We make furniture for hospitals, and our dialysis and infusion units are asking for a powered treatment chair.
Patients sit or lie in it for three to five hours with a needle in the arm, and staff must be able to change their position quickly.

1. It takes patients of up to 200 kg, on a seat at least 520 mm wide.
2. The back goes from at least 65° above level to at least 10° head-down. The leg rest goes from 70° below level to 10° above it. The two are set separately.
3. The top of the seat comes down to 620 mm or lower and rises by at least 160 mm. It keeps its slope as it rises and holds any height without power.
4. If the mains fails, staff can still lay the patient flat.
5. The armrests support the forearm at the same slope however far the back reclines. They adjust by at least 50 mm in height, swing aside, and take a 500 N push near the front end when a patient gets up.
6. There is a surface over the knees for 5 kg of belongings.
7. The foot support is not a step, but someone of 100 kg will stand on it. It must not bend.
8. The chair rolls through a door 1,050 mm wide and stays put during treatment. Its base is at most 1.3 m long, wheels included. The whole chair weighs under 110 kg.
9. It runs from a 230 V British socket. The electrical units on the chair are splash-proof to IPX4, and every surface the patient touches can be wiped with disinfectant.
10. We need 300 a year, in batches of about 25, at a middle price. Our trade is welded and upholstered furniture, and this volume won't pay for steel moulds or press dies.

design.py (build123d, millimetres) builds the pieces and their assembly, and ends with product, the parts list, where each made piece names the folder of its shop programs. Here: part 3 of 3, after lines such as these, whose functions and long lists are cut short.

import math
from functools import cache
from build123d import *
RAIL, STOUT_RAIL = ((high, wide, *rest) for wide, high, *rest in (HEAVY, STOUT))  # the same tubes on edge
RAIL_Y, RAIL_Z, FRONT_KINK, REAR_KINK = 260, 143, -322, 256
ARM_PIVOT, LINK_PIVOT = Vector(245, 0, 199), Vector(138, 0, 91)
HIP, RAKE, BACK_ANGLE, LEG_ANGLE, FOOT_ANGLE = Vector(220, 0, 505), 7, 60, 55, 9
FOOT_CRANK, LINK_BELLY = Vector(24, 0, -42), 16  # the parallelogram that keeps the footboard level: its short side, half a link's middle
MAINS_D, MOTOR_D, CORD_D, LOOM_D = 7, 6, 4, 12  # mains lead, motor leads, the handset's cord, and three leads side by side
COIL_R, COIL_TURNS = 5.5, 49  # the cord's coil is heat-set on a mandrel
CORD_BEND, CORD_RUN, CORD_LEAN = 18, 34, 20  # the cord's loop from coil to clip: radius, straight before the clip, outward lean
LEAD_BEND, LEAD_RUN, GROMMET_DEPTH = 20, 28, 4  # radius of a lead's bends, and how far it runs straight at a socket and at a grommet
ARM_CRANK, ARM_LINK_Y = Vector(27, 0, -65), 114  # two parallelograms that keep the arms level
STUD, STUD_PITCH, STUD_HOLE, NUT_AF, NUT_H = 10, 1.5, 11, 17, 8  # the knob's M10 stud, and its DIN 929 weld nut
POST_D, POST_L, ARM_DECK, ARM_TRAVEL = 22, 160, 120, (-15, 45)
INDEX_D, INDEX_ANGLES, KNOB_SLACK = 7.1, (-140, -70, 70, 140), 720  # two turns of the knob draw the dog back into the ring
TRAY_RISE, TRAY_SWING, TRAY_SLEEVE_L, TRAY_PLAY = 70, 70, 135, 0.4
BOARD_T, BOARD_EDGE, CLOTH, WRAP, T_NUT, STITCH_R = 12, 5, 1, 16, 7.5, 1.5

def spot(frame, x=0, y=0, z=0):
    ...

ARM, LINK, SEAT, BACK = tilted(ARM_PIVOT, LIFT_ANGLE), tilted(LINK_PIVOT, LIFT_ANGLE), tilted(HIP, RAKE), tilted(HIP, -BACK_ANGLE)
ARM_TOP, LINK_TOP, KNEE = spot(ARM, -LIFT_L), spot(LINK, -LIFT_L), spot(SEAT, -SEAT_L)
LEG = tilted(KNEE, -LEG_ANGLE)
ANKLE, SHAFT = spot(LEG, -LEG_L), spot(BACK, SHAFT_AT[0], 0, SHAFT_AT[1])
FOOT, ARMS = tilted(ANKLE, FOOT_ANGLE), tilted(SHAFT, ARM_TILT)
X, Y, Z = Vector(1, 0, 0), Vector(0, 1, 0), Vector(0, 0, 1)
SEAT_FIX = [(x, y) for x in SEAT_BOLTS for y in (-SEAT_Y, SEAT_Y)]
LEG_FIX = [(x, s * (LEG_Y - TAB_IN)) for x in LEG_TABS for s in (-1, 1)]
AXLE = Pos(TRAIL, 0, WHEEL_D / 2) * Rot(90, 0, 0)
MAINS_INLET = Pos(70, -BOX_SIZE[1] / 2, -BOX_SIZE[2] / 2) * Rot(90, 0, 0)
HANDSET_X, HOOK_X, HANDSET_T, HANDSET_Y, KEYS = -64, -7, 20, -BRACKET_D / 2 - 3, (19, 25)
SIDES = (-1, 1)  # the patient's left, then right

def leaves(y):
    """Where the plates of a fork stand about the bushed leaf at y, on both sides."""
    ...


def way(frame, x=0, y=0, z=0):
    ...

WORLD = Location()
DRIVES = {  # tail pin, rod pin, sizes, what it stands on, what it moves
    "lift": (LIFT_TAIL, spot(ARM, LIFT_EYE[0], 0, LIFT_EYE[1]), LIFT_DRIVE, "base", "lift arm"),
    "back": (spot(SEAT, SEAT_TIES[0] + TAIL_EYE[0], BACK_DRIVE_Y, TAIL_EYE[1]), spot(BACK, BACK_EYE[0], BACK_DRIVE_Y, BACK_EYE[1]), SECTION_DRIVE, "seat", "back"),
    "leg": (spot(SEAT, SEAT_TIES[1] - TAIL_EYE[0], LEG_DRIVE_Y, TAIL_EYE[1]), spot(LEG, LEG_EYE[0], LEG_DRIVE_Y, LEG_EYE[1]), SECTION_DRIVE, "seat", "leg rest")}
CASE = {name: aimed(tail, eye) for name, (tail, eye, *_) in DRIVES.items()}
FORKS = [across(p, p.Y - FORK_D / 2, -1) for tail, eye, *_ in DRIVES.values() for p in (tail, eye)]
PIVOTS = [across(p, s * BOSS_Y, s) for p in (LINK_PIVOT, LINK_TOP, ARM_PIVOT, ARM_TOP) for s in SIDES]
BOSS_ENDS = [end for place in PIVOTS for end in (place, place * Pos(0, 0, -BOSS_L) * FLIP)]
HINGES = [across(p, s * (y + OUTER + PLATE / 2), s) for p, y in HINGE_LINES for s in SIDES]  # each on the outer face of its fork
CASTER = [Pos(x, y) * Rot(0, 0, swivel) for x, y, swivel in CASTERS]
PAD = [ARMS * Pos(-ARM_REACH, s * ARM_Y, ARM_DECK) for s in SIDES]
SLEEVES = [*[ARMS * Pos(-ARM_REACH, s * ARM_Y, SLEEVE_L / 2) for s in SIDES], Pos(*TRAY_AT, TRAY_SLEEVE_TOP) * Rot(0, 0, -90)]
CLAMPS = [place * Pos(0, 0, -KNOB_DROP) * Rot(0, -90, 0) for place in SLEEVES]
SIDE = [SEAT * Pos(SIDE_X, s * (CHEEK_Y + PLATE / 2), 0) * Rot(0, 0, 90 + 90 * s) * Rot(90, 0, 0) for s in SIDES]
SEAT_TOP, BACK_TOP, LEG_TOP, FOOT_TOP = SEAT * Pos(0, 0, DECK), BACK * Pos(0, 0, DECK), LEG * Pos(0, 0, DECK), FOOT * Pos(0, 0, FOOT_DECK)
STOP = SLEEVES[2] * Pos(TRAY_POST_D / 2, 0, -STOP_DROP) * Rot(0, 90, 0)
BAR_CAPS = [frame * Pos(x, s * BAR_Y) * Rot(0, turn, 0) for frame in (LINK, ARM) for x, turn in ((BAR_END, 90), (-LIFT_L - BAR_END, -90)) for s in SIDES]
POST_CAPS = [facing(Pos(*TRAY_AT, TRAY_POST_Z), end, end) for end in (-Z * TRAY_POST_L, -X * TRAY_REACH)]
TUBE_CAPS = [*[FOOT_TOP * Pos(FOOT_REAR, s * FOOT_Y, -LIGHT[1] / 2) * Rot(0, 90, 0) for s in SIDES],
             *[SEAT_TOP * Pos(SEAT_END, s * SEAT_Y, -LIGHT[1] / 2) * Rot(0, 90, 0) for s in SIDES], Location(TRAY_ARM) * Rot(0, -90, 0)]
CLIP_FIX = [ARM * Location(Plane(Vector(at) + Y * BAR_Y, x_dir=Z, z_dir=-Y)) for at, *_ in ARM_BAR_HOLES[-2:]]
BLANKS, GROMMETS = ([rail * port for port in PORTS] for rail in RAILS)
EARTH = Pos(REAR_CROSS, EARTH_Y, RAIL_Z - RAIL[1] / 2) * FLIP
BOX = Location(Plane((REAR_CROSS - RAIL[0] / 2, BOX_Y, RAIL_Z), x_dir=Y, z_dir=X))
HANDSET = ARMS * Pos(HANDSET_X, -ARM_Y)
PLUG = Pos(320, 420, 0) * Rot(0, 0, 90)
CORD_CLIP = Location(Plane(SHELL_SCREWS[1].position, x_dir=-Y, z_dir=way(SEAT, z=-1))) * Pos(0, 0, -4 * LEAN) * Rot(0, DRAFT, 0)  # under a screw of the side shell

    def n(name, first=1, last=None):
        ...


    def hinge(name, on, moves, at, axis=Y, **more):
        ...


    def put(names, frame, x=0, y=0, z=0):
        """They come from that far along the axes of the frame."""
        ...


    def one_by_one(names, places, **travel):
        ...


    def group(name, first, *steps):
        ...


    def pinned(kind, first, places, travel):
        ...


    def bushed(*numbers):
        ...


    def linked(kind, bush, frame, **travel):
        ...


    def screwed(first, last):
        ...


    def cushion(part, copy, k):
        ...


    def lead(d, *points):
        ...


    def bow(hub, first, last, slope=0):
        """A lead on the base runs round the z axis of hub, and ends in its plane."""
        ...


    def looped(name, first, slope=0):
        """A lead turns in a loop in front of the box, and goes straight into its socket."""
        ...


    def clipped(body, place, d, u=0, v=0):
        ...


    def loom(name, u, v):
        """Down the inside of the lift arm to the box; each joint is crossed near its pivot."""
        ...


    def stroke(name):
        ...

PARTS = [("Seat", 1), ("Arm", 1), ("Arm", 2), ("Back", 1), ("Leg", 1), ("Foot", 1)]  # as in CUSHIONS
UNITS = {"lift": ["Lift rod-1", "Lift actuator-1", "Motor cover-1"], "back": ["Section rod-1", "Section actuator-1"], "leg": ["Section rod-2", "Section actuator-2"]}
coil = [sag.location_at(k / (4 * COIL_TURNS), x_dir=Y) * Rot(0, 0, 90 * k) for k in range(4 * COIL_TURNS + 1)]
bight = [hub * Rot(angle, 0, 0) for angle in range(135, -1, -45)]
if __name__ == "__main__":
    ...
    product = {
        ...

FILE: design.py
        "joints": [
            *[hinge(f"swivel {k + 1}", "base", f"caster {k + 1}", place.position, Z) for k, place in enumerate(CASTER)],
            *[hinge(f"wheel {k + 1}", f"caster {k // 2 + 1}", f"wheel {k + 1}", spot(place * AXLE), way(place, y=1)) for k in range(8) for place in [CASTER[k // 2]]],
            *[hinge(f"brake {k}", f"caster {k}", f"pedal {k}", spot(place * AXLE), way(place, y=1), range=[0, 20], holds_by=[f"Caster pedal-{k}", f"Caster fork-{k}"])
              for k, place in enumerate(CASTER, 1)],
            *[{"name": f"knob {k}", "type": "screw", "on": on, "moves": f"knob {k}", "at": place.position, "axis": way(place, z=1), "pitch": STUD_PITCH, "range": [0, 3960], "comes_out": True}
              for k, (place, on) in enumerate(zip(CLAMPS, ("arm brackets", "arm brackets", "seat")), 1)],
            hinge("arm pivot", "base", "lift arm", ARM_PIVOT), hinge("link pivot", "base", "lift link", LINK_PIVOT), hinge("seat pivot", "lift arm", "seat", ARM_TOP),
            hinge("hip", "seat", "back", HIP), hinge("knee", "seat", "leg rest", KNEE), hinge("ankle", "leg rest", "footboard", ANKLE),
            hinge("arm shaft", "back", "arm brackets", SHAFT), *[hinge(f"arm link {k}", "seat", f"arm link {k}", HIP + ARM_CRANK) for k in (1, 2)],
            *[hinge(f"foot link {k}", "seat", f"foot link {k}", KNEE + FOOT_CRANK) for k in (1, 2)],
            *[hinge(f"{name} tail", on, f"{name} case", tail) for name, (tail, _, _, on, _) in DRIVES.items()],
            *[{"name": name, "type": "slide", "on": f"{name} case", "moves": f"{name} rod", "at": eye, "axis": way(CASE[name], 1), "range": stroke(name),
               "holds_by": UNITS[name][:2]} for name, (_, eye, *_) in DRIVES.items()],
            *[{"name": f"armrest {k}", "type": "turn-slide", "on": "arm brackets", "moves": f"armrest {k}", "at": SLEEVES[k - 1].position, "axis": way(ARMS, z=1),
               "range": {"slide": ARM_TRAVEL, "turn": sorted([0, -180 * s])}, "comes_out": True, "after": {f"knob {k}": KNOB_SLACK, f"armrest {k}.slide": ARM_TRAVEL[1]},
               "holds_by": [f"Knob-{k}", f"Arm post-{k}"]} for k, s in enumerate(SIDES, 1)],
            {"name": "tray", "type": "turn-slide", "on": "seat", "moves": "tray", "at": SLEEVES[2].position, "axis": Z,
             "range": {"slide": [0, TRAY_RISE], "turn": [0, TRAY_SWING]}, "after": {"knob 3": 180}, "holds_by": ["Knob-3", "Tray post-1"]}],
        "loops": [
            {"between": ["lift link", "seat"], "at": LINK_TOP, "axis": Y},
            *[{"between": [f"arm link {k}", "arm brackets"], "at": SHAFT + ARM_CRANK, "axis": Y} for k in (1, 2)],
            *[{"between": [f"foot link {k}", "footboard"], "at": ANKLE + FOOT_CRANK, "axis": Y} for k in (1, 2)],
            *[{"between": [f"{name} rod", moves], "at": eye, "axis": Y} for name, (_, eye, _, _, moves) in DRIVES.items()]],
        "stops": [*[{"joint": name, "at": end, "between": UNITS[name][:2]} for name in DRIVES for end in stroke(name)],
                  *[{"joint": f"armrest {k}.slide", "at": ARM_TRAVEL[0], "between": n("Arm post", k) + n("Knob", k)} for k in (1, 2)],
                  *[{"joint": f"tray.{move}", "at": end, "between": n("Stop screw") + n("Tray sleeve")} for move, end in (("slide", TRAY_RISE), ("turn", 0), ("turn", TRAY_SWING))],
                  {"joint": "tray.slide", "at": 0, "between": n("Stop collar") + n("Tray sleeve")}],
        "slings": [["Knee flap-1", "seat", "leg rest"], ["Hip flap-1", "seat", "back"]],
        "cables": [
            # The handset's cord goes in behind the carrier plate, above the sweep of the shroud
            lead(CORD_D, ("arm brackets", HANDSET, (0, HANDSET_Y - HANDSET_T / 2, -150), (0, 0, -1)), *[("seat", place, (COIL_R, 0, 0), (0, 1, 0.25)) for place in coil],
                 *[("seat", place, (0, 0, -CORD_BEND), (0, -1, 0)) for place in bight], clipped("seat", CORD_CLIP, CORD_D),
                 ("seat", SEAT, (-95, -264, -107), (1, 0, 0.1)), ("seat", SEAT, (-40, -242, -74), (0.2, 1, 0.2)),
                 ("seat", SEAT, (-75, -112, -62), (-0.4, 1, 0)), ("seat", SEAT, (-135, -28, -72), (-1, 0.3, 0)), ("seat", SEAT, (-225, 30, -85), (-0.2, 1, 0)),
                 *loom("handset", 0, 4)),
            lead(MOTOR_D, ("back case", CASE["back"], (53, 0, -30), (0, 0, -1)), ("seat", SEAT, (-285, 83, -112), (0.7, 0.8, -1)), *loom("back", -3, 0)),
            lead(MOTOR_D, ("leg case", CASE["leg"], (53, 0, 30), (0, 0, 1)), ("seat", SEAT, (-179, -52, -124), (-1, 0.9, -0.4)),
                 ("seat", SEAT, (-232, 10, -88), (-0.4, 1, 0)), *loom("leg", 3, 0)),
            # The lift's lead runs through the right rail
            lead(MOTOR_D, ("lift case", CASE["lift"], (88, -70, -58), (1, 0, 0)), ("lift case", CASE["lift"], (122, -30, -54), (0, 1, 0)),
                 ("lift case", CASE["lift"], (100, 60, -40), (-0.2, 1, 0)), ("base", GROMMETS[0], (0, 0, GROMMET_DEPTH), (0, 0, -1)),
                 *bow(GROMMETS[0] * Pos(LEAD_BEND, 0, -GROMMET_DEPTH) * Rot(90, 0, 0), 180, 270),
                 ("base", Pos(REAR_KINK, RAIL_Y - RAIL[0] / 2, RAIL_Z), (-LEAD_BEND, GROMMET_DEPTH + LEAD_BEND, 0), (1, 0, 0)),
                 *bow(GROMMETS[1] * Pos(-LEAD_BEND, 0, -GROMMET_DEPTH) * Rot(90, 0, 0), 270, 360),
                 ("base", GROMMETS[1], (0, 0, GROMMET_DEPTH), (0, 0, 1)), *looped("lift", 0, 0.2)),
            {**lead(3, ("base", EARTH, (-16, 0, 2.2), (-1, 0, 0)), *looped("earth", 90)), "finish": "#7fae2a plastic"},
            lead(MAINS_D, *[("base", BOX * MAINS_INLET, (0, 0, z), (0, 0, 1)) for z in (0, 26)], ("base", WORLD, (335, 290, 5), (-0.2, 1, 0)), ("base", PLUG, (-25, 0, 10), (1, 0, 0)))],
        "order": [
            group("base frame", n("Base rail"), put(n("Front cross member") + n("Rear cross member"), WORLD, z=60), put(n("Base rail", 2), WORLD, y=60),
                  put(n("Caster socket", 1, 4), WORLD, z=90), put(n("Caster plug", 1, 4), WORLD, z=-30), put(n("Base plate", 1, 2) + n("Base lug"), WORLD, z=150)),
            {"put": ["@base frame"]},
            put(n("Socket cap", 1, 4), WORLD, z=20), *bushed(15), *one_by_one(n("Grommet", 1, 2), GROMMETS, z=10), *one_by_one(n("Blind grommet", 1, 2), BLANKS, z=10),
            put(n("Control box") + n("Strain relief"), BOX, z=-40), put(n("Box screw", 1, 4), BOX, z=-90), put(n("Earth tag"), EARTH, z=10), put(n("Earth screw"), EARTH, z=10),
            *[put(n("Caster stem", k) + n("Caster fork", k) + n("Caster pedal", k) + n("Caster wheel", 2 * k - 1, 2 * k), WORLD, z=-30) for k in range(1, 5)],
            group("link frame", n("Lift tie"), put(n("Link bar", 1, 2), LINK, z=60), *one_by_one(n("Pivot boss", 1, 4), PIVOTS, z=50),
                  *one_by_one(n("Lift bush", 1, 8), BOSS_ENDS, z=25), *one_by_one(n("Bar cap", 1, 4), BAR_CAPS, z=15)),
            put(["@link frame"], WORLD, z=250), *pinned("Lift", 1, PIVOTS[:2], 65),
            group("arm frame", n("Lift tie", 2), put(n("Arm bar", 1, 2), ARM, z=60), put(n("Lift lug"), ARM, z=-50),
                  *one_by_one(n("Pivot boss", 5, 8), PIVOTS[4:], z=50), *one_by_one(n("Lift bush", 9, 16), BOSS_ENDS[8:], z=25),
                  *one_by_one(n("Bar cap", 5, 8), BAR_CAPS[4:], z=15), put(n("Rivet nut", 1, 4), ARM, z=20), *bushed(16)),
            put(["@arm frame"], WORLD, z=100), *pinned("Lift", 5, PIVOTS[4:6], 65),
            put(UNITS["lift"], WORLD, z=450), *pinned("Actuator", 1, FORKS[:2], 38),
            *[step for names in (n("Rivet nut", 5, 6), n("Cable clip", 1, 2), n("Clip screw", 1, 2)) for step in one_by_one(names, CLIP_FIX, z=25)],
            put(n("Lift shroud"), ARM, z=230), put(n("Shroud screw", 1, 4), ARM, z=20),
            group("seat frame", n("Seat tie", 1, 2), put(n("Tail lug", 1, 2) + n("Link anchor", 1, 4) + n("Hip plate", 1, 2), SEAT, z=-50), put(n("Carrier plate"), SEAT, y=-30),
                  put(n("Carrier plate", 2), SEAT, y=30), put(n("Seat frame"), SEAT, z=40), put(n("Knee plate", 1, 4) + n("Tray bracket") + n("Shell rail", 1, 2), SEAT, z=-50),
                  put(n("Tray sleeve"), SEAT, x=-30, y=45), put(n("Weld nut", 3), CLAMPS[2], z=15), *bushed(17, 19),
                  *one_by_one(n("Tube cap", 3, 5), TUBE_CAPS[2:], z=15),
                  put(UNITS["back"], SEAT, z=-80), put(UNITS["leg"], SEAT, z=-80),
                  *pinned("Actuator", 3, FORKS[2:3], 38), *pinned("Actuator", 5, FORKS[4:5], 38)),
            put(["@seat frame"], WORLD, z=300), *pinned("Lift", 3, PIVOTS[2:4], 65), *pinned("Lift", 7, PIVOTS[6:], 65),
            group("back frame", n("Back tie", 1, 2), put(n("Back tube", 1, 2), BACK, z=40), put(n("Hip lug", 1, 2) + n("Back lever"), BACK, z=-40),
                  put(n("Bearing lug", 1, 2), BACK, z=-40), put(n("Shaft bush"), BACK, y=20), put(n("Shaft bush", 2), BACK, y=-20),
                  put(n("Back cap", 1, 2), BACK, x=-15), *bushed(1, 2, 18)),
            put(["@back frame"], BACK, x=150), *pinned("Hinge", 1, HINGES[:2], 30), *pinned("Actuator", 4, FORKS[3:4], 38),
            group("shaft", n("Arm shaft"), *[put(n("Arm crank", k), WORLD, y=math.copysign(150, y)) for k, y in enumerate(leaves(ARM_LINK_Y), 1)]),
            put(["@shaft"], BACK, z=-80),
            *[step for k, s in enumerate(SIDES) for step in (
                group(f"bracket {k + 1}", n("Arm bracket", k + 1), put(n("Arm sleeve", k + 1), ARMS, x=-30), put(n("Weld nut", k + 1), ARMS, x=-15)),
                put([f"@bracket {k + 1}"], ARMS, y=150 * s))],
            put(n("Spring pin", 1, 4), ARMS, z=-45),
            *linked("Arm", 11, BACK, z=-150), *pinned("Hinge", 11, HINGES[10:], 30),
            group("leg frame", n("Leg frame half"), put(n("Leg frame half", 2), LEG, x=-30), put(n("Leg tie"), LEG, z=-30),
                  put(n("Leg lug", 1, 2) + n("Leg lever") + n("Cushion tab", 1, 4), LEG, z=-40), *bushed(3, 4, 5, 6, 20)),
            put(["@leg frame"], LEG, x=-120), *pinned("Hinge", 3, HINGES[2:4], 30), *pinned("Actuator", 6, FORKS[5:], 38),
            *linked("Foot", 7, LEG, x=-120), *pinned("Hinge", 7, HINGES[6:8], 30),
            group("foot frame", n("Foot frame"), put(n("Foot tie"), FOOT, z=30), put(n("Foot plate", 1, 4) + n("Cushion tab", 5, 8), FOOT, z=-60),
                  put(n("Tube cap", 1, 2), FOOT, x=15)),
            put(["@foot frame"], FOOT, x=-100), *pinned("Hinge", 5, HINGES[4:6], 30), *pinned("Hinge", 9, HINGES[8:10], 30),
            *[cushion(part, copy, k) for k, (part, copy) in enumerate(PARTS)],
            put(["@cushion 4"], BACK, z=60), put(n("Frame bolt", 13, 16), BACK, z=-60),
            group("seat pad", ["@cushion 1"], put(n("Knee flap"), SEAT, x=-20), put(n("Hip flap"), SEAT, x=20)),
            put(["@seat pad"], SEAT, z=120), *[{"put": n("Frame bolt", k + 1), "path": [way(SEAT, z=-35), way(SEAT, y=y)]} for k, (_, y) in enumerate(SEAT_FIX)],
            put(["@cushion 5"], LEG, z=60), *[{"put": n("Tab bolt", k + 1), "path": [way(LEG, z=-35), way(LEG, x=-60), way(LEG, y=y)]} for k, (_, y) in enumerate(LEG_FIX)],
            put(["@cushion 6"], FOOT, x=-30, z=40), put(n("Tab bolt", 5, 8), FOOT, z=-20),
            put(n("Back shell"), BACK, z=-160), *screwed(5, 8), *one_by_one(n("Side shell", 1, 2), SIDE, z=60),
            put(n("Cord clip"), CORD_CLIP, z=15), *screwed(1, 4),
            put(n("Handset") + n("Handset key", 1, 6), ARMS, z=70),
            *[step for k in (1, 2) for step in (
                group(f"arm {k}", n("Arm plate", k), put(n("Arm post", k), ARMS, z=-20), put(n("Arm collar", k), ARMS, z=-150), put(n("Arm rail", 2 * k - 1, 2 * k), ARMS, z=30),
                      put([f"@cushion {k + 1}"], ARMS, z=30), put(n("Frame bolt", 4 * k + 1, 4 * k + 4), ARMS, z=-50), put(n("Arm shell", k), ARMS, z=-180),
                      *screwed(4 * k + 5, 4 * k + 8)),
                put([f"@arm {k}"], ARMS, z=100))],
            group("table", n("Tray post"), put(n("Stop collar"), WORLD, z=-150), put(n("Tray plate"), WORLD, z=20),
                  *one_by_one(n("Post cap", 1, 2), POST_CAPS, z=15), put(n("Tray"), WORLD, z=40)), put(["@table"], WORLD, z=190), put(n("Stop screw"), STOP, z=12),
            *one_by_one(n("Knob", 1, 3), CLAMPS, z=20), put(n("Mains plug"), WORLD, z=40)],
        "show": [
            {"move": {"lift": stroke("lift")[1]}, "seconds": 1.2},
            {"move": {"back": stroke("back")[0] + 20, "leg": stroke("leg")[1] - 10}, "seconds": 1.6},
            {"move": {"lift": stroke("lift")[0]}, "seconds": 1.2},
            {"move": {"lift": 0, "back": 0, "leg": 0}, "seconds": 1.6},
            {"move": {"knob 1": KNOB_SLACK, "knob 3": 180}, "seconds": 0.3},
            {"move": {"armrest 1.slide": ARM_TRAVEL[1]}, "seconds": 0.5},
            {"move": {"armrest 1.turn": INDEX_ANGLES[2], "tray.turn": TRAY_SWING}, "seconds": 0.9}],
        "carries": [{"on": n("Seat cover"), "newtons": 1510}, {"on": n("Back cover"), "newtons": 550}, {"on": n("Leg cover"), "newtons": 300},
                    {"on": n("Tray"), "newtons": 100}],

        "spec": {"volts": 230, "watts": 360,
                 # A patient of 240 kg, without the chair's own weight; lying, 45 % is on the back and 30 % on the leg rest.
                 "work": [{"drive": "lift", "by": "motor", "out": "arm pivot", "travel": 35, "newtons": 910000, "rated": 8000},
                          {"drive": "back", "by": "motor", "out": "hip", "travel": 86, "newtons": 270000, "rated": 10000},
                          {"drive": "leg", "by": "motor", "out": "knee", "travel": 67, "newtons": 160000, "rated": 10000}],
                 # A patient pushes on the arms to rise. The footboard is no step, but bears 135 kg
                 "loads": [*[{"on": f"Arm board-{k}", "newtons": 600, "way": -Z, "at": spot(place, -300, 0, BOARD_T)} for k, place in enumerate(PAD, 1)],
                           {"on": "Foot board-1", "newtons": 1350, "way": -Z, "at": spot(FOOT_TOP, -150, 0, BOARD_T)}]}}
